**Small parallel gripper, driven by compressed air**

**Who needs it**
- Builders of pick-and-place machines, who fit it into handling heads and add their own gripping fingers.
- 800 a year.

**Performance**
- Two fingers move apart and together in parallel, powered both ways; 5.5 mm travel each.
- Grip 54 N, both fingers together, at 6 bar, 15 mm from the finger's root.
- Carry 0.27 kg by friction.
- Open or close in 0.04 s.
- Each finger withstands, at rest, 180 N along its length, 2.5 N m across its travel and 4 N m along it.
- Fingertip play at most 0.15 mm.
- Swept air at most 2.1 cm³ per open-close cycle.

**Size and mass**
- Body section within 34 × 26 mm; length with fingers 75 mm; width with fingers open 48 mm.
- At most 150 g.

**Environment**
- Filtered air, 3 to 8 bar; −10 to 90 °C; IP40.

**Must fit**
- Rear: two M4 on the diagonal of 22 × 15 mm; 17 mm centring recess, 2 mm deep; 3 H7 dowel hole at 11 and 6.5 mm from centre.
- Broad faces: two M4, 24 mm apart, 24.5 mm from the rear, also usable with through bolts.
- One narrow face: two M4, 16 mm apart, 30 mm from the rear. The other: two M5 air ports.
- Front: 22.6 mm accessory recess, 2 mm deep, with two M2, 20 mm apart.
- Fingers: 8 mm wide, 15 mm long, 14.9 mm apart when closed; two M3, 7 mm apart, the first 4 mm from the tip.
- Customers' magnetic position switches: 4 mm round and 6.2 mm T-type.

**Our shop**
- Sawing, turning, milling, grinding, presswork and assembly in house; suppliers for castings, mouldings, sheet metal, heat treatment, coatings, rubber and standard parts.

---

**1. What the loads ask for**

The grip is 27 N per finger. At a friction of 0.1, two fingers hold 2 × 0.1 × 27 = 5.4 N, against a weight of 0.27 × 9.81 = 2.65 N. The static moments are harder. Taken at the guide's floor, 28.8 mm below the fingertip, 4 N m is 139 N at the tip along the travel, and 2.5 N m is 87 N across it. They settle the guide and the drive's strength.

**2. Jaws side by side, not end to end**

Two short jaws could share one guide end to end. In a 34 mm body each then has at most 17 mm of guide, and 11.5 mm once it has opened by 5.5 mm. I lay two 35 mm bars side by side instead. Each keeps at least 28.6 mm inside the 30.6 mm body. With pressure rising evenly toward the ends, 4 N m gives a couple of about 4,000 / (2/3 × 28.6) = 210 N, against 520 N on the short guide.

Each bar has a head that reaches 4 mm past the centre plane, so both fingers stand on it. The same jaw serves both sides, turned half a turn.

**3. A wedge with two crossed hooks**

Bell cranks would turn the piston's motion outward, but they need a pivot and two end joints per jaw: six joints, each with play. One wedge with two slanted hooks needs a single sliding pair per jaw and ties both jaws to the same motion. Each hook runs in a slot in the inner face of its jaw. Piston forward opens; piston back closes.

**4. Cylinder: 16 mm bore, 5 mm stroke**

- With a 5 mm rod, the closing area is π/4 × (16² − 5²) = 181 mm², so the pull is 109 N at 6 bar.
- The ratio is 5.5 / 5 = 1.1, a ramp of 47.7° from the axis. Without friction the grip is 109 / 1.1 = 99 N. The rated 54 N needs 55 % of that.
- Swept air is (201 + 181) mm² × 5 mm = 1.91 cm³. A 6 mm stroke would add grip but take 2.29 cm³, over the limit.
- A 12 mm bore pulls 56 N and needs a 9.7 mm stroke for the same work. The cylinder and the jaw slots each grow by 4.7 mm, so the gripper passes 76 mm, over the 75 mm limit.
- A 20 mm bore must stop at about 3.4 mm of stroke to stay within the air limit. The ramp steepens to 58° and friction takes more of the pull.

**5. Hook strength**

At 8 bar the pull is 145 N. Each hook's flank carries 72.6 / sin 47.7° = 98 N. With the jaws closed the lever to the root is about 9.7 mm, and the section is 2.8 × 3.25 mm, with a modulus of 4.25 mm³. That gives about 225 MPa before the notch effect. The 139 N finger load puts 206 N on one flank and about 470 MPa at the root.

Hence case-hardened 16MnCr5, a 1.3 mm root radius, and a 0.5 mm slit that parts the hooks where they cross, so that each bends from its own root.

**6. Guiding jaws and wedge**

The guide is a T-slot cut in the 7075-T6 body. A separate steel guide would add a joint to hold square. Each jaw's flange has 0.02 mm of play between the floor and a rib 1.4 mm high; the two bars together have 0.02 mm across the 16 mm slot. A pull of 180 N on a finger presses the rib with 180 / (1.4 × 28) = 4.6 MPa on average. With the jaw open the finger stands just past the rib's end, where the pressure peaks at about four times that, 18 MPa. The slot is hard anodised and the jaws are ground.

The wedge's 11.98 mm collar runs in a 12 mm room and its rod in a bronze bush. They take the side load, so the 15.8 mm piston stays 0.1 mm clear of the bore all round.

**7. Seals, stops and air**

- Nitrile O-rings: 13 × 1.5 on the piston and 5 × 1.5 on the rod, squeezed 13 % for low drag; 14 × 1 on the cap, squeezed 20 %.
- The piston stops on the cap when closed and on a 1 mm rubber bumper when open.
- A 1 mm drilling leads from each M5 port to its end of the bore. It limits the speed at the stops, estimated at under 0.75 m/s; 0.125 m/s is needed.
- The rear drilling opens into a 16.8 mm gallery, so the piston seal, 16.4 mm across on the piston before the bore squeezes it, passes it unharmed.
- A split magnet ring on the piston works the switches. Their leads leave rearward along the slots. There is no other wiring.

**8. Making, at 800 a year**

This volume doesn't carry dies or moulds for the metal pieces, so they come from bar.

- Body: sawn from flat bar, bored on the lathe, milled, hard anodised.
- Jaws: milled, drilled, case-hardened, ground where they slide and grip.
- Wedge: turned, milled, slit, case-hardened, ground; rod hard chromed.
- Piston and cap (6061-T6), bush (phosphor bronze): turned.
- Bumper: cut from nitrile strip on a steel-rule die.
- Bought: O-rings, magnet, M3 × 6 button-head screw, bonded seal, 17 × 1 retaining ring, grease plugs, port rings.

**9. Assembly and service**

1. Put the rod seal in its gland from the nose and press in the bush, which closes the gland.
2. Drop in the wedge, rod first. On the floor of its room its tips stand 0.7 mm above the guide floor.
3. Slide in one jaw from each side. A 0.9 mm rebate passes over the hook's tip until the slot meets the hook.
4. Push the wedge forward; the hooks run up the slots and spread the jaws.
5. From the rear, fit the bumper, then the piston with its seal and magnet, then the screw with its bonded seal and thread locker.
6. Fit the cap with its O-ring, then the retaining ring.
7. Grease through the side ports, plug them and stick on the port rings.

Once the cap is held by its ring, the hooks can't leave their slots, so the jaws are captive without a fastener. Service runs in reverse from the retaining ring as far as the wedge. The pressed bush stays in, so the rod seal can't be changed in service.

**10. Check against the brief**

- Travel 5.5 mm each, closed gap 14.9 mm: met.
- Grip 54 N: to be tested. I estimate 61 N at a sliding friction of 0.1, 54 N at 0.13 and 44 N nearly dry. Grease decides this rating: one that keeps the friction at 0.13 or less must be chosen before release, as a larger bore could add only about 10 % within the air limit.
- Payload 0.27 kg: to be tested. At 6 bar and a finger friction of 0.1, even 44 N of grip holds 4.4 N at rest. At 3 bar at most half of the rated grip is left, which holds 2.7 N against 2.65 N, with nothing to spare once the head moves. The instructions therefore require rubber pads on the user's fingers where the air can fall below 6 bar: at 3 bar and a friction of 0.3, even half of 44 N holds about 22 × 0.3 = 6.6 N, but the pads wear, and their friction on oily parts is to be tested.
- Stroke in 0.04 s, and full travel at 3 bar: to be tested.
- 180 N along a finger: met, with about 18 MPa at the rib's end when the jaw is open, where 7075-T6 yields at over 400 MPa.
- Moments: the finger sees 4,000 / 16.7 mm³ = 240 MPa even if only the half of its root above its own bar carries, and the steel's core yields at about 600 MPa. But the root's corner is drawn sharp: it needs a radius, and its notch stress has to be worked out. The hook's root is estimated at 645 MPa with its notch under 4 N m, more than the core bears, so the hardened case must be deep enough to carry that peak. The hook is then to be tested, as is the guide under 2.5 N m.
- Fingertip play 0.15 mm: estimated at 0.1 mm, to be tested.
- Swept air: met, 1.91 of 2.1 cm³.
- Body section: met, 31.6 × 23.6 mm over the port rings, within 34 × 26 mm. Length 67.3 of 75 mm and open width 43.4 of 48 mm: met.
- Mass: met, about 125 of 150 g.
- IP40: to be tested. The largest gap is the 0.9 mm rebate, and the jaws have no wiper.
- −10 to 90 °C: to be tested.
- 8 bar in the body: met. Its thinnest wall under pressure, 0.8 mm between gallery and round switch slot, carries 0.8 × 8.4 / 0.8 = 8.4 MPa.
- Mounting, finger and switch interfaces: met in size, with one limit; switching itself is to be tested. The broad-face M4 holes cross the T-type switch slots, so a through bolt shortens the room for a switch to 23 mm from the rear; whether the customers' T-type switches fit there has to be checked.

Other trade-offs: the grip lasts only as long as the pressure, so a burst hose would drop the load. The instructions warn of this and, where a falling part could hurt someone, require a pilot-operated check valve at the front port, to trap the closing air, with a hand vent to free a caught finger and to empty the cylinder before the retaining ring comes out. How long it holds against leakage, and whether the jaws still open in 0.04 s with it, is to be tested. The user fits the pads, the valve and its vent to his own fingers and air supply, so they aren't pieces of the gripper. The bush holds the rod seal by its fit alone. The wall between the retaining ring's groove and the round switch slots is only 0.3 mm, though it lies outside the sealed space, and the cap's 161 N at 8 bar presses the groove's shoulder with only about 9 MPa.

design.py (build123d, millimetres) builds the pieces and their assembly, and ends with product, the parts list, where each made piece names the folder of its shop programs. Its other words: bodies: what moves as one, the first standing still; joins: how the copies of a body hold; joints: a tree, each at 0 in the pose drawn; flexible: thin and springy; stops: copies that meet at the end of a range; loops: pins that close a linkage; order: each copy with the way it comes from, and how far; show: about six seconds of the product at work; stands: false if it is held, hung or bolted down; mounted: what a wall, door or bench holds; along: threaded on before the wire is fixed; part_of: the larger machine; carries: the load of its use; yearly: how many are made in a year; spec: the ratings, loads, sizes and flows of such a product; aside: pushed off its place meanwhile; drives: what moves each axis; tools: tool points with their payload; tolerances: datums, sizes and fits that matter, by piece.

FILE: design.py
"""Every piece is built with Z along the piston from rear to nose, X along the jaws' travel and Y through the thickness."""
from math import atan, cos, degrees, pi, radians, sin, tan

from build123d import *


# Ratings
BAR_RATED, BAR_MOST = 6, 8
STROKE_SECONDS = 0.04
GRIP_NEWTONS = 54  # both jaws together
FINGER_NEWTONS = 180  # along the finger
FINGER_ROLL, FINGER_PITCHING = 2500, 4000
GRIP_LEVER = 15  # from the jaw's shoulder to where the grip is rated
PAYLOAD_KG = 0.27

# Motion
JAW_STROKE = 5.5
PISTON_STROKE = 5
RATIO = JAW_STROKE / PISTON_STROKE
RAMP = degrees(atan(RATIO))  # of hooks and slots, from the piston's axis
GAP_CLOSED = 14.9
GAP = 20.9
JAW_OPENED = (GAP - GAP_CLOSED) / 2
PISTON_MOVED = JAW_OPENED / RATIO

# Edges, fits and threads
EDGE = 0.3  # chamfer on edges and lead-ins
MOUTH = 0.25  # chamfer at a tapped hole
PLAY = 0.02  # in all, across each ground fit; the pair of jaws and the wedge's collar are ground to suit their body
CLEAR = 0.1  # where faces pass without bearing
DRILL_POINT = 140
PITCH = {2: 0.4, 3: 0.5, 4: 0.7, 5: 0.8}  # ISO metric coarse

# Body
BODY_W, BODY_T, BODY_L = 30.6, 23.6, 49.5
NOSE_RECESS_D, NOSE_RECESS_DEPTH = 22.6, 2  # centres an accessory
NOSE_M, NOSE_SPAN = 2, 20
NOSE_THREAD, NOSE_DRILLED = 4, 5

# T-slot that guides both jaws
GUIDE_FLOOR = 38.5
GUIDE_W = 16
FLANGE_ROOM = 4.5
RIB_L, RIB_H = 3.9, 1.4  # runs in the groove of a jaw
RIB_Y, CHEEK_Y = GUIDE_W / 2 - RIB_H, GUIDE_W / 2  # the cheeks bear on both sides of the ribs, so that the jaws don't rock
RIB_FROM = GUIDE_FLOOR + FLANGE_ROOM
RIB_TO = RIB_FROM + RIB_L
GUIDE_SIDE = [(CHEEK_Y, GUIDE_FLOOR), (CHEEK_Y, RIB_FROM), (RIB_Y, RIB_FROM), (RIB_Y, RIB_TO), (CHEEK_Y, RIB_TO), (CHEEK_Y, BODY_L)]

# Cylinder
BORE, BORE_FLOOR = 16, 20.5
SEAT_D, SEAT_DEPTH = 17, 4.15  # takes the cap's flange; its mouth is the rear centring recess
RECESS_DEPTH = 2
RING_GROOVE_D, RING_GROOVE_W = 17.8, 1.1  # DIN 472, 17 x 1
BORE_MOUTH, BORE_LEAD = 16.5, 0.8  # the cone that leads both seals in; they pass the seat and its groove without touching
GALLERY_D, GALLERY_FROM, GALLERY_TO = 16.8, 7.4, 9  # wider than the piston seal, which so passes clear of the opening port's drilling
GALLERY_BACK, GALLERY_LEAD = 0.7, 1.1  # its cones, of 30 and 20 degrees
SEAL_CORD, SEAL_GROOVE_W = 1.5, 2  # piston and rod seals, squeezed 13 per cent for low drag

# Wedge's room, bush and rod seal: steps that are open toward the nose
ROOM_D, ROOM_FLOOR = 12, 26  # guides the wedge's collar; its floor is the wedge's seat while the jaws go in
BUSH_D, BUSH_BORE, BUSH_L, BUSH_PRESS = 10, 5, 2.5, 0.035
BUSH_AT = ROOM_FLOOR - BUSH_L
GLAND_D, GLAND_MOUTH, GLAND_LEAD = 7.6, 8.1, 0.45  # for the rod seal
GLAND_AT = BUSH_AT - SEAL_GROOVE_W
ROD_HOLE = 5.5
KEYWAY_X, KEYWAY_DEPTH = 10.2, 4  # take the hooks and clock the wedge on its seat

# Mounting faces
MOUNT_M = 4
FACE_SPAN, FACE_AT = 24, 24.5  # broad faces, 2 x M4
# As on other grippers with this mounting pattern, these holes cross the T-type slots. The threads end short of the slots,
# and a switch that is set for open jaws ends short of a through bolt.
FACE_THREAD = 8  # from either side
REAR_X, REAR_Y = 11, 7.5  # rear face, 2 x M4 on the diagonal of 22 x 15
LUG_T, NOTCH_L, NOTCH_X = 4, 10.5, 8.2  # the tip of a rear screw runs out into the notch
NOTCH_Y = 4.5  # the notch's floor
DOWEL_D, DOWEL_DEPTH, DOWEL_Y = 3, 3, 6.5  # 3 H7 for an ISO 2338 pin
DOWEL_PILOT, DOWEL_DRILLED = 2.8, 3.6
SIDE_SPAN, SIDE_AT, SIDE_THREAD, SIDE_DRILLED = 16, 30, 5, 6.2  # left face, 2 x M4

# Switch slots
SLOT_SPAN, SLOT_NECK, SLOT_L = 11.6, 3, 33  # C-slots for 4 mm round switches
SLOT_END = SLOT_L - SLOT_NECK / 2
SLOT_D, SLOT_SUNK, SLOT_NECK_DEPTH = 4.2, 2.1, 3.1  # the switch slides, and lies within the face
TEE_W, TEE_NECK, TEE_LIP, TEE_DEPTH, TEE_L = 6.5, 5.2, 1.3, 5.7, 28  # for T-type switches, 6.2 wide to slide in or 5 to drop in

# Air and grease ports
PORT_M, PORT_THREAD, PORT_DRILLED = 5, 5, 6.3  # for M5 fittings
PORT_Y, CLOSE_PORT_AT = 7, 19
OPEN_PORT_AT = 7.5
PORTS = [(-1, OPEN_PORT_AT), (1, CLOSE_PORT_AT)]  # side of the centre plane, distance from the rear
FEED_D, FEED_Y, FEED_AHEAD, FEED_END = 1, 5.8, 0.7, 4  # drilling from each port into the bore, which limits the speed at the stops
WASHER_D, WASHER_BORE, WASHER_T = 7.4, 5.2, 1  # DIN 7603 A 5 x 7.5 under each fitting
GREASE_M, GREASE_AT, GREASE_THREAD, GREASE_DRILLED = 3, 35.5, 4, 6.5  # into the keyways
PLUG_L, PLUG_KEY = 3, 1.5

# Jaw: X from the middle of its finger, Y from the seam between the jaws, Z from the guide's floor
JAW_L, JAW_H = 35, 11.5
SEAM, JAW_T, JAW_FOOT = PLAY / 4, GUIDE_W / 2 - PLAY / 4, PLAY / 2  # its inner, outer and rear face
HEAD_L, HEAD_H = 12.5, 2.3
FINGER_T, FINGER_W, FINGER_L = 5, 8, 15
FINGER_M, FINGER_FIRST, FINGER_PITCH = 3, 4, 7  # 2 x M3 for the user's fingers
JAW_GROOVE_FROM = FLANGE_ROOM - PLAY / 2
JAW_GROOVE_W, JAW_GROOVE_DEPTH = 4.2, 1.5
SHOULDER = JAW_H + HEAD_H
TIP = SHOULDER + FINGER_L
RAMP_W, RAMP_WALL = 3, 0.8  # slanted slot, and the wall that shuts it toward the nose for IP40
RAMP_END = JAW_H - RAMP_WALL - RAMP_W / 2  # middle of its rounded end
RUN_OUT = 0.9  # that end is so much longer than wide, and frees the grinding point from both flanks
RAMP_LIP = 0.2  # blunts the slot's acute edge
ENTRY_H = 0.9  # rebate from the far end to the slot, which passes over the hook's tip as the jaw goes in

# Wedge: Z from the end of its rod
ROD_D, ROD_L = BUSH_BORE - PLAY, 17.5
ROD_TIP_D, ROD_LEAD = 4.5, 0.8
RELIEF_D, RELIEF_W = 4.6, 1.1  # run-out for the grinding wheel
COLLAR_D, COLLAR_L = ROOM_D - PLAY, 4  # with the jaws open it is 0.5 short of them
WEDGE_W, WEDGE_T = 18, 7  # the flats let air and grease past the collar
HOOK_FROM = ROD_L + COLLAR_L
NECK_H, HOOK_H = 2.7, 6.5  # from the collar to where the hooks' centre lines cross, and on to their tips
CROSS_AT = HOOK_FROM + NECK_H
WEDGE_L = CROSS_AT + HOOK_H
HOOK_W, NECK_W = RAMP_W - PLAY, RAMP_W - 2 * CLEAR
NECK_TO, FLANK_FROM = 2.7, 3.2  # along a hook from the crossing; only the flanks beyond are ground
HOOK_R, HOOK_DIP = 1.3, 0.8  # radius at a hook's root, and the step in the collar that keeps it clear of the jaw
SLIT_W, SLIT_AT = 0.5, HOOK_FROM - HOOK_DIP - 0.5  # parts the hooks where they cross, so that each bends from its own rounded root
RAMP_FLOOR = WEDGE_T / 2 + CLEAR  # of the jaw's slot, and the width of a keyway
SCREW_M, SCREW_L, SCREW_HEAD_D, SCREW_HEAD_H, SCREW_KEY = 3, 6, 5.7, 1.65, 2  # ISO 7380
ROD_THREAD, ROD_DRILLED, ROD_MOUTH = 4.5, 6, 0.1

# Piston: Z from its rear face
PISTON_D, PISTON_L, LAND = 15.8, 7, 1  # room and bush guide the wedge, so the lands never touch the bore
PISTON_GROOVE_D, PISTON_SEAL_BORE = 13.4, 13
PISTON_GROOVE_AT = PISTON_L - LAND - SEAL_GROOVE_W
MAGNET_D, MAGNET_BORE, MAGNET_T, MAGNET_SPLIT = 15.5, 11.5, 2, 0.5
MAGNET_TO, MAGNET_GROOVE_W = PISTON_GROOVE_AT - LAND, 2.15
LIP_D = 13  # keeps the magnet on, and leaves the opening port's drilling free
SOCKET_D, SOCKET_DEPTH = BUSH_BORE, 3
SCREW_HOLE, COUNTERBORE_D, COUNTERBORE_DEPTH = 3.2, 7.8, 2.8
SCREW_SEAL_D, SCREW_SEAL_BORE, SCREW_SEAL_T = 7.5, 3.6, 1  # bonded seal for M3, between the two chambers
BUMPER_D, BUMPER_BORE, BUMPER_T = 11, 4.6, 1  # stretched over the rod

# Cap and its ring
RING_T, RING_BACK, RING_LUG, RING_HOLE = 1, 2, 3.9, 1.7  # DIN 472, 17 x 1
RING_TAPER, RING_OPENING = 0.4, 70  # offset of its bore; degrees between its eyes
CAP_AT = RECESS_DEPTH + RING_T
CAP_END_PLAY = 0.15  # lets the ring spring home; the air holds the cap against the ring
CAP_D, CAP_RIM = SEAT_D - CLEAR, SEAT_DEPTH - CAP_AT - CAP_END_PLAY
CAP_EDGE = 0.1  # small, as the rim bears on the ring
SPIGOT_D, CAP_T = BORE - CLEAR, 4
BOSS_D, BOSS_H = 11, 0.5  # stops the piston, and lets the air in behind it
CAP_SEAL_BORE, CAP_SEAL_CORD, CAP_GROOVE_D, CAP_GROOVE_AT, CAP_GROOVE_W = 14, 1, 14.4, 2, 1.3

# Places, from the rear face and the centre
PISTON_AT = CAP_AT + CAP_T + BOSS_H + PISTON_MOVED
WEDGE_AT = PISTON_AT + PISTON_L - SOCKET_DEPTH
FINGER_X = (GAP + FINGER_T) / 2
RAMP_X = FINGER_X - RATIO * (WEDGE_AT + CROSS_AT - GUIDE_FLOOR)  # the slot's centre line at the jaw's Z = 0
SCREW_AT = PISTON_AT + COUNTERBORE_DEPTH - SCREW_SEAL_T

ON_BASE = (Align.CENTER, Align.CENTER, Align.MIN)
HANGING = (Align.CENTER, Align.CENTER, Align.MAX)


def core(size):
    """Tap drill of a metric thread."""
    return round(size - PITCH[size], 1)


def point(d):
    """Height of a drill's point."""
    return d / 2 / tan(radians(DRILL_POINT / 2))


def drilled_hole(d, depth):
    """A blind hole that ends in the drill's point."""
    with Locations((0, 0, -depth)):
        Cylinder(d / 2, depth, align=ON_BASE, mode=Mode.SUBTRACT)
        Cone(0, d / 2, point(d), align=HANGING, mode=Mode.SUBTRACT)


def chamfered_hole(d, depth, mouth=MOUTH):
    """A thread at its major diameter, or a reamed hole, with a chamfered mouth."""
    Cylinder(d / 2, depth, align=HANGING, mode=Mode.SUBTRACT)
    Cone(d / 2, d / 2 + mouth, mouth, align=HANGING, mode=Mode.SUBTRACT)


def ring_cut(outer, inner, at, width):
    """A groove or step round the piston's axis, from Z = at."""
    with BuildSketch(Plane.XZ) as section:
        with Locations((inner / 2, at)):
            Rectangle((outer - inner) / 2, width, align=Align.MIN)
    revolve(section.sketch, Axis.Z, mode=Mode.SUBTRACT)


def on_ramp(x0, z0, offset, z):
    """The point at z that lies so far to the right of a line at the ramp angle through (x0, z0)."""
    return x0 + RATIO * (z - z0) + offset / cos(radians(RAMP)), z


def on_slot(offset, z):
    return on_ramp(RAMP_X, 0, offset, z)


def slot_end(offset):
    """The point so far to the right of the middle of the slot's end, square to the slot."""
    return on_slot(offset, RAMP_END - offset * sin(radians(RAMP)))


def on_hook(offset, z):
    return on_ramp(0, CROSS_AT, offset, z)


def hook_flank(side, stock=0):
    """Corners (x, z) of a hook's pushing (-1) or pulling (1) flank from its root to the tip, with so much stock where it is ground."""
    neck, flank = NECK_W / 2, HOOK_W / 2 + stock
    step = [(neck, NECK_TO), (flank, NECK_TO + (FLANK_FROM - NECK_TO) * (flank - neck) / (HOOK_W / 2 - neck))]
    step = [on_hook(side * half, CROSS_AT + along * cos(radians(RAMP)) - side * half * sin(radians(RAMP))) for half, along in step]
    return [on_hook(side * neck, HOOK_FROM - HOOK_DIP if side > 0 else HOOK_FROM), *step, on_hook(side * flank, WEDGE_L)]


def narrow_face(side):
    """The right (1) or left (-1) face of the body; its own x is the body's Y on the right, and its y the body's Z."""
    return Plane((side * BODY_W / 2, 0, 0), x_dir=(0, side, 0), z_dir=(side, 0, 0))


def broad_face(side):
    """The upper (1) or lower (-1) face of the body; its own y is the body's Z."""
    return Plane((0, side * BODY_T / 2, 0), x_dir=(-side, 0, 0), z_dir=(0, side, 0))


def make_body():
    rear = Plane.XY.rotated((0, 180, 0))
    with BuildPart() as body:
        Box(BODY_W, BODY_T, BODY_L, align=ON_BASE)

        # T-slot across the nose
        with BuildSketch(Plane.YZ):
            Polygon((0, GUIDE_FLOOR), *GUIDE_SIDE, (0, BODY_L), align=None)
            mirror(about=Plane.YZ)
        extrude(amount=BODY_W / 2, both=True, mode=Mode.SUBTRACT)

        # A notch ahead of each rear thread
        with Locations((0, 0, LUG_T)), PolarLocations(0, 2), Locations((NOTCH_X, NOTCH_Y)):
            Box(BODY_W / 2, BODY_T / 2, NOTCH_L, align=Align.MIN, mode=Mode.SUBTRACT)

        # Every edge of the six outer faces is chamfered
        outside = [face for axis in (Axis.X, Axis.Y, Axis.Z) for end in (0, -1) for face in body.faces().filter_by(axis).group_by(axis)[end]]
        chamfer({edge for face in outside for edge in face.edges()}, EDGE)

        # Cap seat, groove for the retaining ring and cylinder
        with Locations(rear):
            chamfered_hole(SEAT_D, SEAT_DEPTH, EDGE)
            Hole(BORE / 2, BORE_FLOOR)
            Hole(ROD_HOLE / 2, GLAND_AT)
        ring_cut(RING_GROOVE_D, SEAT_D, RECESS_DEPTH, RING_GROOVE_W)
        with Locations((0, 0, SEAT_DEPTH)):
            Cone(BORE_MOUTH / 2, BORE / 2, BORE_LEAD, align=ON_BASE, mode=Mode.SUBTRACT)

        # Gallery into which the opening port leads
        with BuildSketch(Plane.XZ):
            Polygon((BORE / 2, GALLERY_FROM - GALLERY_BACK), (GALLERY_D / 2, GALLERY_FROM), (GALLERY_D / 2, GALLERY_TO), (BORE / 2, GALLERY_TO + GALLERY_LEAD), align=None)
        revolve(axis=Axis.Z, mode=Mode.SUBTRACT)

        # The wedge's room, the seat of the bush and the gland of the rod seal
        with Locations((0, 0, GUIDE_FLOOR)):
            chamfered_hole(ROOM_D, GUIDE_FLOOR - ROOM_FLOOR, EDGE)
        with Locations((0, 0, ROOM_FLOOR)):
            chamfered_hole(BUSH_D, BUSH_L, EDGE)
        with Locations((0, 0, BUSH_AT)):
            Cylinder(GLAND_D / 2, SEAL_GROOVE_W, align=HANGING, mode=Mode.SUBTRACT)
            Cone(GLAND_D / 2, GLAND_MOUTH / 2, GLAND_LEAD, align=HANGING, mode=Mode.SUBTRACT)

        # A keyway for each hook
        with BuildSketch(Plane.XY.offset(GUIDE_FLOOR)):
            with PolarLocations(0, 2):
                SlotOverall(KEYWAY_X, RAMP_FLOOR, align=Align.MIN)
        extrude(amount=-KEYWAY_DEPTH, mode=Mode.SUBTRACT)

        # Centring recess in the nose, with a thread in each cheek
        with Locations((0, 0, BODY_L - NOSE_RECESS_DEPTH)):
            Cylinder(NOSE_RECESS_D / 2, NOSE_RECESS_DEPTH, align=ON_BASE, mode=Mode.SUBTRACT)
            with GridLocations(0, NOSE_SPAN, 1, 2):
                drilled_hole(core(NOSE_M), NOSE_DRILLED)
                Hole(NOSE_M / 2, NOSE_THREAD)

        # Rear threads
        with Locations(rear):
            with Locations((-REAR_X, REAR_Y), (REAR_X, -REAR_Y)):
                chamfered_hole(MOUNT_M, LUG_T)
            with Locations((REAR_X, DOWEL_Y)):
                drilled_hole(DOWEL_PILOT, DOWEL_DRILLED)
                chamfered_hole(DOWEL_D, DOWEL_DEPTH)

            # Round switch slots
            with GridLocations(SLOT_SPAN, BODY_T - 2 * SLOT_SUNK, 2, 2):
                drilled_hole(SLOT_D, SLOT_END)

        for side in (1, -1):
            # Necks of the round slots
            with BuildSketch(broad_face(side)):
                with GridLocations(SLOT_SPAN, 0, 2, 1):
                    SlotCenterToCenter(2 * SLOT_END, SLOT_NECK, rotation=90)
            extrude(amount=-SLOT_NECK_DEPTH, mode=Mode.SUBTRACT)

            # Through holes, tapped from both broad faces
            with Locations(broad_face(side)):
                with Locations((FACE_SPAN / 2, FACE_AT), (-FACE_SPAN / 2, FACE_AT)):
                    Hole(core(MOUNT_M) / 2, BODY_T / 2)
                    chamfered_hole(MOUNT_M, FACE_THREAD)

            # T-type switch slot and grease port in each narrow face
            with BuildSketch(narrow_face(side)):
                SlotCenterToCenter(2 * TEE_L, TEE_NECK, rotation=90)
            extrude(amount=-TEE_LIP, mode=Mode.SUBTRACT)
            with BuildSketch(narrow_face(side).offset(-TEE_LIP)):
                SlotCenterToCenter(2 * TEE_L, TEE_W, rotation=90)
            extrude(amount=TEE_LIP - TEE_DEPTH, mode=Mode.SUBTRACT)
            with Locations(narrow_face(side)):
                with Locations((RAMP_FLOOR / 2, GREASE_AT)):
                    drilled_hole(core(GREASE_M), GREASE_DRILLED)
                    chamfered_hole(GREASE_M, GREASE_THREAD)

        # Threads in the left face
        with Locations(narrow_face(-1)):
            with Locations((SIDE_SPAN / 2, SIDE_AT), (-SIDE_SPAN / 2, SIDE_AT)):
                drilled_hole(core(MOUNT_M), SIDE_DRILLED)
                chamfered_hole(MOUNT_M, SIDE_THREAD)

        # Air ports in the right face, each with a drilling into the bore
        with Locations(narrow_face(1)):
            with Locations([(side * PORT_Y, at) for side, at in PORTS]):
                Hole(core(PORT_M) / 2, PORT_DRILLED)
                chamfered_hole(PORT_M, PORT_THREAD)
            with Locations([(side * FEED_Y, at + FEED_AHEAD, -PORT_DRILLED) for side, at in PORTS]):
                drilled_hole(FEED_D, BODY_W / 2 - PORT_DRILLED - FEED_END)
    return body.part


def make_jaw():
    inner_face = Plane.XZ.offset(-SEAM)
    with BuildPart() as jaw:
        # Bar, with a lead-in at each end
        with BuildSketch(Plane.XY.offset(JAW_FOOT)) as bar:
            with Locations((-HEAD_L / 2, SEAM)):
                Rectangle(JAW_L, JAW_T - SEAM, align=Align.MIN)
            chamfer(bar.vertices().group_by(Axis.Y)[-1] + bar.vertices().group_by(Axis.Y)[0].sort_by(Axis.X)[1:], EDGE)
        extrude(amount=JAW_H - JAW_FOOT)

        # Head, which reaches over the other jaw
        with BuildSketch(Plane.XY.offset(JAW_H)) as head:
            with Locations((-HEAD_L / 2, -FINGER_W / 2)):
                Rectangle(HEAD_L, JAW_T + FINGER_W / 2, align=Align.MIN)
            chamfer(head.vertices(), EDGE)
        extrude(amount=HEAD_H)
        chamfer(jaw.edges().group_by(Axis.Z)[-1].sort_by(Axis.Y)[1:], EDGE)
        with Locations((0, SEAM, JAW_H)):
            Box(HEAD_L, FINGER_W, CLEAR, align=(Align.CENTER, Align.MAX, Align.MIN), mode=Mode.SUBTRACT)

        # Finger
        with BuildSketch(Plane.XY.offset(SHOULDER)) as finger:
            Rectangle(FINGER_T, FINGER_W)
            chamfer(finger.vertices(), EDGE)
        extrude(amount=FINGER_L)
        chamfer(jaw.edges().group_by(Axis.Z)[-1], EDGE)

        # Threads through the finger
        for side in (1, -1):
            with Locations(Plane((side * FINGER_T / 2, 0, TIP - FINGER_FIRST), x_dir=(0, 0, -1), z_dir=(side, 0, 0))):
                with Locations((0, 0), (FINGER_PITCH, 0)):
                    chamfered_hole(FINGER_M, FINGER_T)

        # Groove for the body's rib
        with Locations((-HEAD_L / 2, JAW_T, JAW_GROOVE_FROM)):
            Box(JAW_L, JAW_GROOVE_DEPTH, JAW_GROOVE_W, align=(Align.MIN, Align.MAX, Align.MIN), mode=Mode.SUBTRACT)

        # Slanted slot for the hook, with its run-out, its blunt lip and the rebate; the rest of the inner face bears on the other jaw
        with BuildSketch(inner_face):
            Polygon(on_slot(-RAMP_W / 2, 0), on_slot(RAMP_W / 2, 0), slot_end(RAMP_W / 2), slot_end(-RAMP_W / 2), align=None)
            with Locations(slot_end(0)):
                SlotCenterToCenter(RUN_OUT, RAMP_W)
            with Locations((RAMP_X, 0)):
                Rectangle(JAW_L / 2, ENTRY_H, align=Align.MIN)
            with Locations(on_slot(RAMP_W / 2, ENTRY_H)):
                Rectangle(RATIO * RAMP_LIP, RAMP_LIP, align=Align.MIN)
        extrude(amount=SEAM - RAMP_FLOOR, mode=Mode.SUBTRACT)
    return jaw.part


def make_wedge():
    """Rod, guide collar and two crossed hooks in one; each hook keeps to its own jaw's side of the seam."""
    with BuildPart() as wedge:
        # Collar with two flats, and the block for the hooks, each with a lead-in
        with Locations((0, 0, ROD_L)):
            Cylinder(COLLAR_D / 2, CROSS_AT - ROD_L, align=ON_BASE)
        chamfer(wedge.edges().group_by(Axis.Z)[0], EDGE)
        Box(WEDGE_W, WEDGE_T, WEDGE_L, align=ON_BASE, mode=Mode.INTERSECT)
        with Locations((0, 0, CROSS_AT)):
            Box(WEDGE_W, WEDGE_T, WEDGE_L - CROSS_AT, align=ON_BASE)
        chamfer(wedge.edges().filter_by(Axis.X).group_by(Axis.Z)[-1], EDGE)

        # Rod, with a lead-in for its seal
        Cone(ROD_TIP_D / 2, ROD_D / 2, ROD_LEAD, align=ON_BASE)
        with Locations((0, 0, ROD_LEAD)):
            Cylinder(ROD_D / 2, ROD_L - ROD_LEAD, align=ON_BASE)
        ring_cut(ROD_D, RELIEF_D, ROD_L - RELIEF_W, RELIEF_W)

        # Each side is cut down to just past the centre plane, all but its hook and the collar
        with BuildSketch() as waste:
            for side in (1, -1):
                root, *flank = hook_flank(side)
                Polygon(*[(side * WEDGE_W, root[1]), (side * WEDGE_W, WEDGE_L), *flank[::-1], root][::side], align=None)
                fillet(waste.vertices().sort_by_distance(root)[0], HOOK_R)
        for side in (1, -1):
            with BuildSketch(Plane((0, -side * SLIT_W / 2, 0), x_dir=(side, 0, 0), z_dir=(0, -side, 0))):
                add(waste.sketch)
            extrude(amount=-WEDGE_T, mode=Mode.SUBTRACT)

        # Slit between the hooks
        with Locations((0, 0, SLIT_AT)):
            Box(WEDGE_W, SLIT_W, WEDGE_L - SLIT_AT, align=ON_BASE, mode=Mode.SUBTRACT)

        # Thread for the piston screw
        with Locations(Plane.XY.rotated((180, 0, 0))):
            drilled_hole(core(SCREW_M), ROD_DRILLED)
            chamfered_hole(SCREW_M, ROD_THREAD, ROD_MOUTH)
    return wedge.part


def make_bush():
    """Guides the rod and closes the gland of its seal."""
    with BuildPart() as bush:
        Cylinder((BUSH_D + BUSH_PRESS) / 2, BUSH_L, align=ON_BASE)
        chamfer(bush.edges().group_by(Axis.Z)[0], EDGE)
        with Locations((0, 0, BUSH_L)):
            chamfered_hole(BUSH_BORE, BUSH_L, EDGE)
    return bush.part


def make_piston():
    """With grooves for its seal and its magnet."""
    with BuildPart() as piston:
        with Locations((0, 0, MAGNET_TO)):
            Cylinder(PISTON_D / 2, PISTON_L - MAGNET_TO, align=ON_BASE)
        chamfer(piston.edges().group_by(Axis.Z)[-1], EDGE)
        Cylinder(LIP_D / 2, MAGNET_TO, align=ON_BASE)
        chamfer(piston.edges().group_by(Axis.Z)[0], EDGE)
        ring_cut(PISTON_D, PISTON_GROOVE_D, PISTON_GROOVE_AT, SEAL_GROOVE_W)
        ring_cut(LIP_D, MAGNET_BORE, MAGNET_TO - MAGNET_GROOVE_W, MAGNET_GROOVE_W)

        # Socket for the rod, and the hole for the screw and its seal
        with Locations(Plane.XY.offset(PISTON_L)):
            chamfered_hole(SOCKET_D, SOCKET_DEPTH, EDGE)
            Hole(SCREW_HOLE / 2)
        with Locations(Plane.XY.rotated((180, 0, 0))):
            chamfered_hole(COUNTERBORE_D, COUNTERBORE_DEPTH, EDGE)
    return piston.part


def make_cap():
    """Closes the cylinder at the rear, and seals in its bore."""
    with BuildPart() as cap:
        Cylinder(CAP_D / 2, CAP_RIM, align=ON_BASE)
        chamfer(cap.edges().group_by(Axis.Z)[0], CAP_EDGE)
        Cylinder(SPIGOT_D / 2, CAP_T, align=ON_BASE)
        chamfer(cap.edges().group_by(Axis.Z)[-1], EDGE)
        Cylinder(BOSS_D / 2, CAP_T + BOSS_H, align=ON_BASE)
        chamfer(cap.edges().group_by(Axis.Z)[-1], CAP_EDGE)
        ring_cut(SPIGOT_D, CAP_GROOVE_D, CAP_GROOVE_AT, CAP_GROOVE_W)
    return cap.part


def flat_ring(d, bore, thickness):
    with BuildPart() as ring:
        with BuildSketch():
            Circle(d / 2)
            Circle(bore / 2, mode=Mode.SUBTRACT)
        extrude(amount=thickness)
    return ring.part


def make_bumper():
    """Softens the end of the opening stroke."""
    return flat_ring(BUMPER_D, BUMPER_BORE, BUMPER_T)


def make_port_ring():
    return flat_ring(WASHER_D, WASHER_BORE, WASHER_T)


def make_screw_seal():
    """Steel washer with a bonded nitrile lip that holds it on the screw."""
    return flat_ring(SCREW_SEAL_D, SCREW_SEAL_BORE, SCREW_SEAL_T)


def make_magnet():
    """Split ring of rubber-bonded ferrite, magnetised along its axis."""
    with BuildPart() as magnet:
        add(flat_ring(MAGNET_D, MAGNET_BORE, MAGNET_T))
        Box(MAGNET_D, MAGNET_SPLIT, MAGNET_T, align=(Align.MIN, Align.CENTER, Align.MIN), mode=Mode.SUBTRACT)
    return magnet.part


def make_retaining_ring():
    """DIN 472, as it sits in its groove."""
    r, half = RING_GROOVE_D / 2, RING_OPENING / 2
    with BuildPart() as ring:
        with BuildSketch():
            Circle(r)
            with Locations((0, RING_TAPER)):
                Circle(r - RING_BACK + RING_TAPER, mode=Mode.SUBTRACT)
            Polygon((0, 0), (r * tan(radians(half)), r), (-r * tan(radians(half)), r), align=None, mode=Mode.SUBTRACT)
            with PolarLocations(SEAT_D / 2 - RING_LUG / 2, 2, 90 - half, RING_OPENING, endpoint=True):
                Circle(RING_LUG / 2)
                Circle(RING_HOLE / 2, mode=Mode.SUBTRACT)
        extrude(amount=RING_T)
    return ring.part


def o_ring(bore, cord):
    with BuildPart() as ring:
        Torus((bore + cord) / 2, cord / 2)
    return ring.part


def make_piston_seal():
    return o_ring(PISTON_SEAL_BORE, SEAL_CORD)


def make_rod_seal():
    return o_ring(BUSH_BORE, SEAL_CORD)


def make_cap_seal():
    return o_ring(CAP_SEAL_BORE, CAP_SEAL_CORD)


def make_piston_screw():
    with BuildPart() as screw:
        Cylinder(SCREW_HEAD_D / 2, SCREW_HEAD_H, align=ON_BASE)
        fillet(screw.edges().group_by(Axis.Z)[-1], SCREW_HEAD_H - EDGE)
        Cylinder(SCREW_M / 2, SCREW_L, align=HANGING)
        with BuildSketch(Plane.XY.offset(SCREW_HEAD_H)):
            RegularPolygon(SCREW_KEY / 2, 6, major_radius=False)
        extrude(amount=-SCREW_HEAD_H / 2, mode=Mode.SUBTRACT)
    return screw.part


def make_grease_plug():
    with BuildPart() as plug:
        Cylinder(GREASE_M / 2, PLUG_L, align=HANGING)
        with BuildSketch():
            RegularPolygon(PLUG_KEY / 2, 6, major_radius=False)
        extrude(amount=-PLUG_KEY, mode=Mode.SUBTRACT)
    return plug.part


LYING = Location((0, 0, BODY_T / 2), (90, 0, 0))


def on_axis(z):
    return LYING * Location((0, 0, z))


def spot(x, y, z):
    """A point of the body, in the product's frame."""
    return [x, -z, y + BODY_T / 2]


if __name__ == "__main__":
    jaw, plug, port_ring = make_jaw(), make_grease_plug(), make_port_ring()
    assembly = Compound(children=[
        LYING * make_body(),  # Body-1
        LYING * Location((-FINGER_X, 0, GUIDE_FLOOR)) * jaw,  # Jaw-1
        LYING * Location((FINGER_X, 0, GUIDE_FLOOR), (0, 0, 180)) * jaw,  # Jaw-2
        on_axis(WEDGE_AT) * make_wedge(),  # Wedge-1
        on_axis(PISTON_AT) * make_piston(),  # Piston-1
        on_axis(SCREW_AT) * Location((0, 0, 0), (180, 0, 0)) * make_piston_screw(),  # Piston screw-1
        on_axis(SCREW_AT) * make_screw_seal(),  # Screw seal-1
        on_axis(PISTON_AT + PISTON_GROOVE_AT + SEAL_GROOVE_W / 2) * make_piston_seal(),  # Piston seal-1
        on_axis(PISTON_AT + MAGNET_TO - MAGNET_T) * make_magnet(),  # Magnet-1
        on_axis(PISTON_AT + PISTON_L) * make_bumper(),  # Bumper-1
        on_axis(GLAND_AT + SEAL_GROOVE_W / 2) * make_rod_seal(),  # Rod seal-1
        on_axis(BUSH_AT) * make_bush(),  # Bush-1
        on_axis(CAP_AT) * make_cap(),  # Cap-1
        on_axis(CAP_AT + CAP_GROOVE_AT + CAP_GROOVE_W / 2) * make_cap_seal(),  # Cap seal-1
        on_axis(RECESS_DEPTH) * make_retaining_ring(),  # Retaining ring-1
        *[LYING * narrow_face(side).location * Location((RAMP_FLOOR / 2, GREASE_AT, -MOUTH)) * plug for side in (1, -1)],  # Grease plug
        *[LYING * narrow_face(1).location * Location((side * PORT_Y, at, 0)) * port_ring for side, at in PORTS],  # Port ring
    ])

PULL_AREA = pi / 4 * (BORE ** 2 - BUSH_BORE ** 2)
PULL_RATED, PULL_MOST = (round(PULL_AREA * bar / 10) for bar in (BAR_RATED, BAR_MOST))
PISTON_RANGE = [-PISTON_MOVED, PISTON_STROKE - PISTON_MOVED]
JAW_RANGE = [-JAW_OPENED, JAW_STROKE - JAW_OPENED]
HOOK_X, HOOK_Z = on_hook(0, WEDGE_L - RAMP_W / 2)  # a point of each hook that stays in its slot
# While the jaws go in, the wedge sits on the floor of its room, clocked by the keyways, and its tips stand 0.7 above the guide's floor.
# Each jaw's rebate passes over its tip until the slot's flank stops on the hook: both slots then lie in line with their hooks.
# Pushed forward by its rod, the wedge drives both jaws out together along the last leg of their paths, which the order gives one by one
WEDGE_BACK = WEDGE_AT + ROD_L - ROOM_FLOOR
JAW_IN = RATIO * WEDGE_BACK
REAR, NOSE, RIGHT, LEFT = [0, 1, 0], [0, -1, 0], [1, 0, 0], [-1, 0, 0]

product = {
    "name": "PEP 16 pneumatic two-finger parallel gripper",
    "yearly": 800,
    "pieces": {
        "Body": {"folder": "body", "material": "aluminium 7075-T6", "finish": "#a3a38a anodised aluminium"},
        "Jaw": {"folder": "jaw", "material": "case-hardening steel 16MnCr5", "finish": "#5e5852 steel"},
        "Wedge": {"folder": "wedge", "material": "case-hardening steel 16MnCr5", "finish": "steel",
                  "threads": [{"male": False, "d": SCREW_M, "pitch": PITCH[SCREW_M], "from": [0, 0, 0], "to": [0, 0, ROD_THREAD]}]},
        "Bush": {"folder": "bush", "material": "phosphor bronze", "finish": "bronze"},
        "Piston": {"folder": "piston", "material": "aluminium 6061-T6", "finish": "aluminium"},
        "Cap": {"folder": "cap", "material": "aluminium 6061-T6", "finish": "aluminium"},
        "Bumper": {"folder": "bumper", "material": "rubber NBR", "finish": "black rubber"},
        "Piston screw": {"bought": f"ISO7380 M{SCREW_M}x{SCREW_L}"},
        "Screw seal": {"bought": f"bonded sealing washer M{SCREW_M}, {SCREW_SEAL_BORE} x {SCREW_SEAL_D} x {SCREW_SEAL_T}, steel with NBR lip",
                       "material": "steel DC01", "finish": "zinc steel", "grams": 0.2},
        "Grease plug": {"bought": f"ISO4026 M{GREASE_M}x{PLUG_L}"},
        "Piston seal": {"bought": f"ORING {PISTON_SEAL_BORE}x{SEAL_CORD}", "material": "rubber NBR"},
        "Rod seal": {"bought": f"ORING {BUSH_BORE}x{SEAL_CORD}", "material": "rubber NBR"},
        "Cap seal": {"bought": f"ORING {CAP_SEAL_BORE}x{CAP_SEAL_CORD}", "material": "rubber NBR"},
        "Magnet": {"bought": f"split piston magnet ring {MAGNET_D} x {MAGNET_BORE} x {MAGNET_T}, rubber-bonded ferrite",
                   "material": "rubber NBR", "finish": "dark brown rubber", "grams": 0.6},  # filled with ferrite
        "Retaining ring": {"bought": "internal circlip DIN 472 17x1", "material": "spring steel", "finish": "blackened steel", "grams": 0.6, "flexible": True},
        "Port ring": {"bought": "fibre sealing ring DIN 7603 A 5x7.5", "material": "vulcanised fibre", "finish": "#b9a584 plastic", "grams": 0.03},
    },
    # The bush holds the rod seal by its fit alone, H7/u7, which stays tight at 90 C. The room for the jaws' flanges is finished by one cutter in one set-up.
    "tolerances": {
        "Body": {"features": [{"at": [BUSH_D / 2, 0, BUSH_AT + BUSH_L / 2], "size": "H7"},
                              *({"at": [BODY_W / 4, side * (RIB_Y + CHEEK_Y) / 2, z], "place": PLAY / 2}
                                for side, z in ((1, GUIDE_FLOOR), (1, RIB_FROM), (-1, RIB_FROM)))]},
        "Bush": {"features": [{"at": [(BUSH_D + BUSH_PRESS) / 2, 0, BUSH_L / 2], "size": [-0.007, 0.008]}]},
    },
    "bodies": {
        "housing": ["Body-1"],
        "piston": ["Piston-1", "Wedge-1", "Piston screw-1", "Screw seal-1", "Piston seal-1", "Magnet-1", "Bumper-1"],
        "left jaw": ["Jaw-1"],
        "right jaw": ["Jaw-2"],
    },
    "joins": [
        ["Retaining ring-1", "Body-1", "snap"], ["Magnet-1", "Piston-1", "snap"], ["Bumper-1", "Wedge-1", "press"],
        ["Bush-1", "Body-1", "press"],
        # Thread locker, which a key undoes
        ["Piston screw-1", "Wedge-1", "glue"], ["Grease plug-1", "Body-1", "glue"], ["Grease plug-2", "Body-1", "glue"],
        # The rings only stick on with sealant until the user's fittings clamp them
        ["Port ring-1", "Body-1", "glue"], ["Port ring-2", "Body-1", "glue"],
    ],
    "joints": [
        {"name": "piston", "type": "slide", "on": "housing", "moves": "piston", "at": spot(0, 0, PISTON_AT), "axis": NOSE, "range": PISTON_RANGE},
        {"name": "left jaw", "type": "slide", "on": "housing", "moves": "left jaw", "at": spot(0, GUIDE_W / 4, GUIDE_FLOOR + FLANGE_ROOM / 2), "axis": LEFT, "range": JAW_RANGE},
        {"name": "right jaw", "type": "slide", "on": "housing", "moves": "right jaw", "at": spot(0, -GUIDE_W / 4, GUIDE_FLOOR + FLANGE_ROOM / 2), "axis": RIGHT, "range": JAW_RANGE},
    ],
    "stops": [
        {"joint": "piston", "at": PISTON_RANGE[0], "between": ["Piston-1", "Cap-1"]},
        {"joint": "piston", "at": PISTON_RANGE[1], "between": ["Bumper-1", "Body-1"]},
    ],
    "loops": [
        {"between": [name, "piston"], "type": "slot", "at": spot(side * HOOK_X, side * RAMP_FLOOR / 2, WEDGE_AT + HOOK_Z), "axis": [0, 0, 1],
         "along": [side * sin(radians(RAMP)), -cos(radians(RAMP)), 0]} for name, side in (("left jaw", 1), ("right jaw", -1))
    ],
    # The cylinder is bored in the body. The ratings are its pull, which closes the jaws; it pushes with 121 N at 6 bar
    "drives": [{"joint": "piston", "by": ["Body-1", "Piston-1"], "rated": PULL_RATED, "peak": PULL_MOST, "speed": PISTON_STROKE / STROKE_SECONDS}],
    "tools": [{"on": "Jaw-1", "at": spot(-GAP / 2, 0, GUIDE_FLOOR + SHOULDER + GRIP_LEVER), "payload_kg": PAYLOAD_KG}],
    "order": [
        {"put": ["Body-1"]},
        {"put": ["Rod seal-1"], "from": NOSE, "travel": 35},
        {"put": ["Bush-1"], "from": NOSE, "travel": 35},
        {"put": ["Wedge-1"], "from": NOSE, "travel": 40},
        {"put": ["Jaw-1"], "path": [[JAW_IN, 0, 0], [-45, 0, 0]], "aside": {"Wedge-1": [0, WEDGE_BACK, 0]}},
        {"put": ["Jaw-2"], "path": [[-JAW_IN, 0, 0], [45, 0, 0]], "aside": {"Wedge-1": [0, WEDGE_BACK, 0], "Jaw-1": [JAW_IN, 0, 0]}},
        {"put": ["Bumper-1"], "from": REAR, "travel": 25},
        {"group": "piston", "steps": [
            {"put": ["Piston-1"]},
            {"put": ["Piston seal-1"], "from": NOSE, "travel": 10},
            {"put": ["Magnet-1"], "from": REAR, "travel": 10}]},
        {"put": ["@piston"], "from": REAR, "travel": 25},
        {"group": "screw", "steps": [{"put": ["Piston screw-1"]}, {"put": ["Screw seal-1"], "from": NOSE, "travel": 10}]},
        {"put": ["@screw"], "from": REAR, "travel": 25},
        {"group": "cap", "steps": [{"put": ["Cap-1"]}, {"put": ["Cap seal-1"], "from": NOSE, "travel": 10}]},
        {"put": ["@cap"], "from": REAR, "travel": 15},
        {"put": ["Retaining ring-1"], "from": REAR, "travel": 10},
        {"put": ["Grease plug-1", "Port ring-1", "Port ring-2"], "from": RIGHT, "travel": 10},
        {"put": ["Grease plug-2"], "from": LEFT, "travel": 10},
    ],
    "show": [{"move": {"piston": end}, "seconds": 1.2} for end in (PISTON_RANGE[1], PISTON_RANGE[0], PISTON_RANGE[1], PISTON_RANGE[0], 0)],
    # Supply: filtered air at 3 to 8 bar from the host's 5/2 valve; the rear port opens the jaws, the front port closes them.
    # There are no electrics: the position switches that fit the slots are accessories.
    "stands": False, "mounted": ["Body-1"], "part_of": "pick-and-place robot",
    "carries": [{"on": ["Jaw-1", "Jaw-2"], "newtons": 9.81 * PAYLOAD_KG}],
    "spec": {
        "grams": 130, "ip": 40, "size": [2 * FINGER_X + HEAD_L, GUIDE_FLOOR + TIP, BODY_T],
        "mates": [["Body-1", "M5"], ["Body-1", "M4"], ["Body-1", f"holes {FACE_SPAN}"], ["Body-1", f"holes {SIDE_SPAN}"], ["Jaw-1", "M3"], ["Jaw-1", f"holes {FINGER_PITCH}"]],
        "work": [{"drive": "piston", "by": "fluid", "out": "left jaw", "travel": JAW_STROKE, "newtons": GRIP_NEWTONS, "rated": PULL_RATED}],
        "loads": [
            {"in": "Body-1", "bar": BAR_MOST},
            {"on": "Jaw-1", "newtons": FINGER_NEWTONS, "way": NOSE, "at": spot(-FINGER_X, 0, GUIDE_FLOOR + TIP)},
            {"on": "Jaw-1", "newtons": FINGER_ROLL / TIP, "way": [0, 0, 1], "at": spot(-FINGER_X, 0, GUIDE_FLOOR + TIP)},
            {"on": "Jaw-2", "newtons": FINGER_PITCHING / TIP, "way": RIGHT, "at": spot(GAP / 2, 0, GUIDE_FLOOR + TIP)},
        ],
        "flows": [
            {"of": "air", "bar": BAR_MOST, "in": spot(BODY_W / 2 - 2, -PORT_Y, OPEN_PORT_AT), "out": spot(0, LIP_D / 2, GALLERY_TO), "bore": 1},
            {"of": "air", "bar": BAR_MOST, "in": spot(BODY_W / 2 - 2, PORT_Y, CLOSE_PORT_AT), "out": spot(0, -BUMPER_D / 2 - 1, BORE_FLOOR - BUMPER_T / 2), "bore": 1},
        ],
    },
}
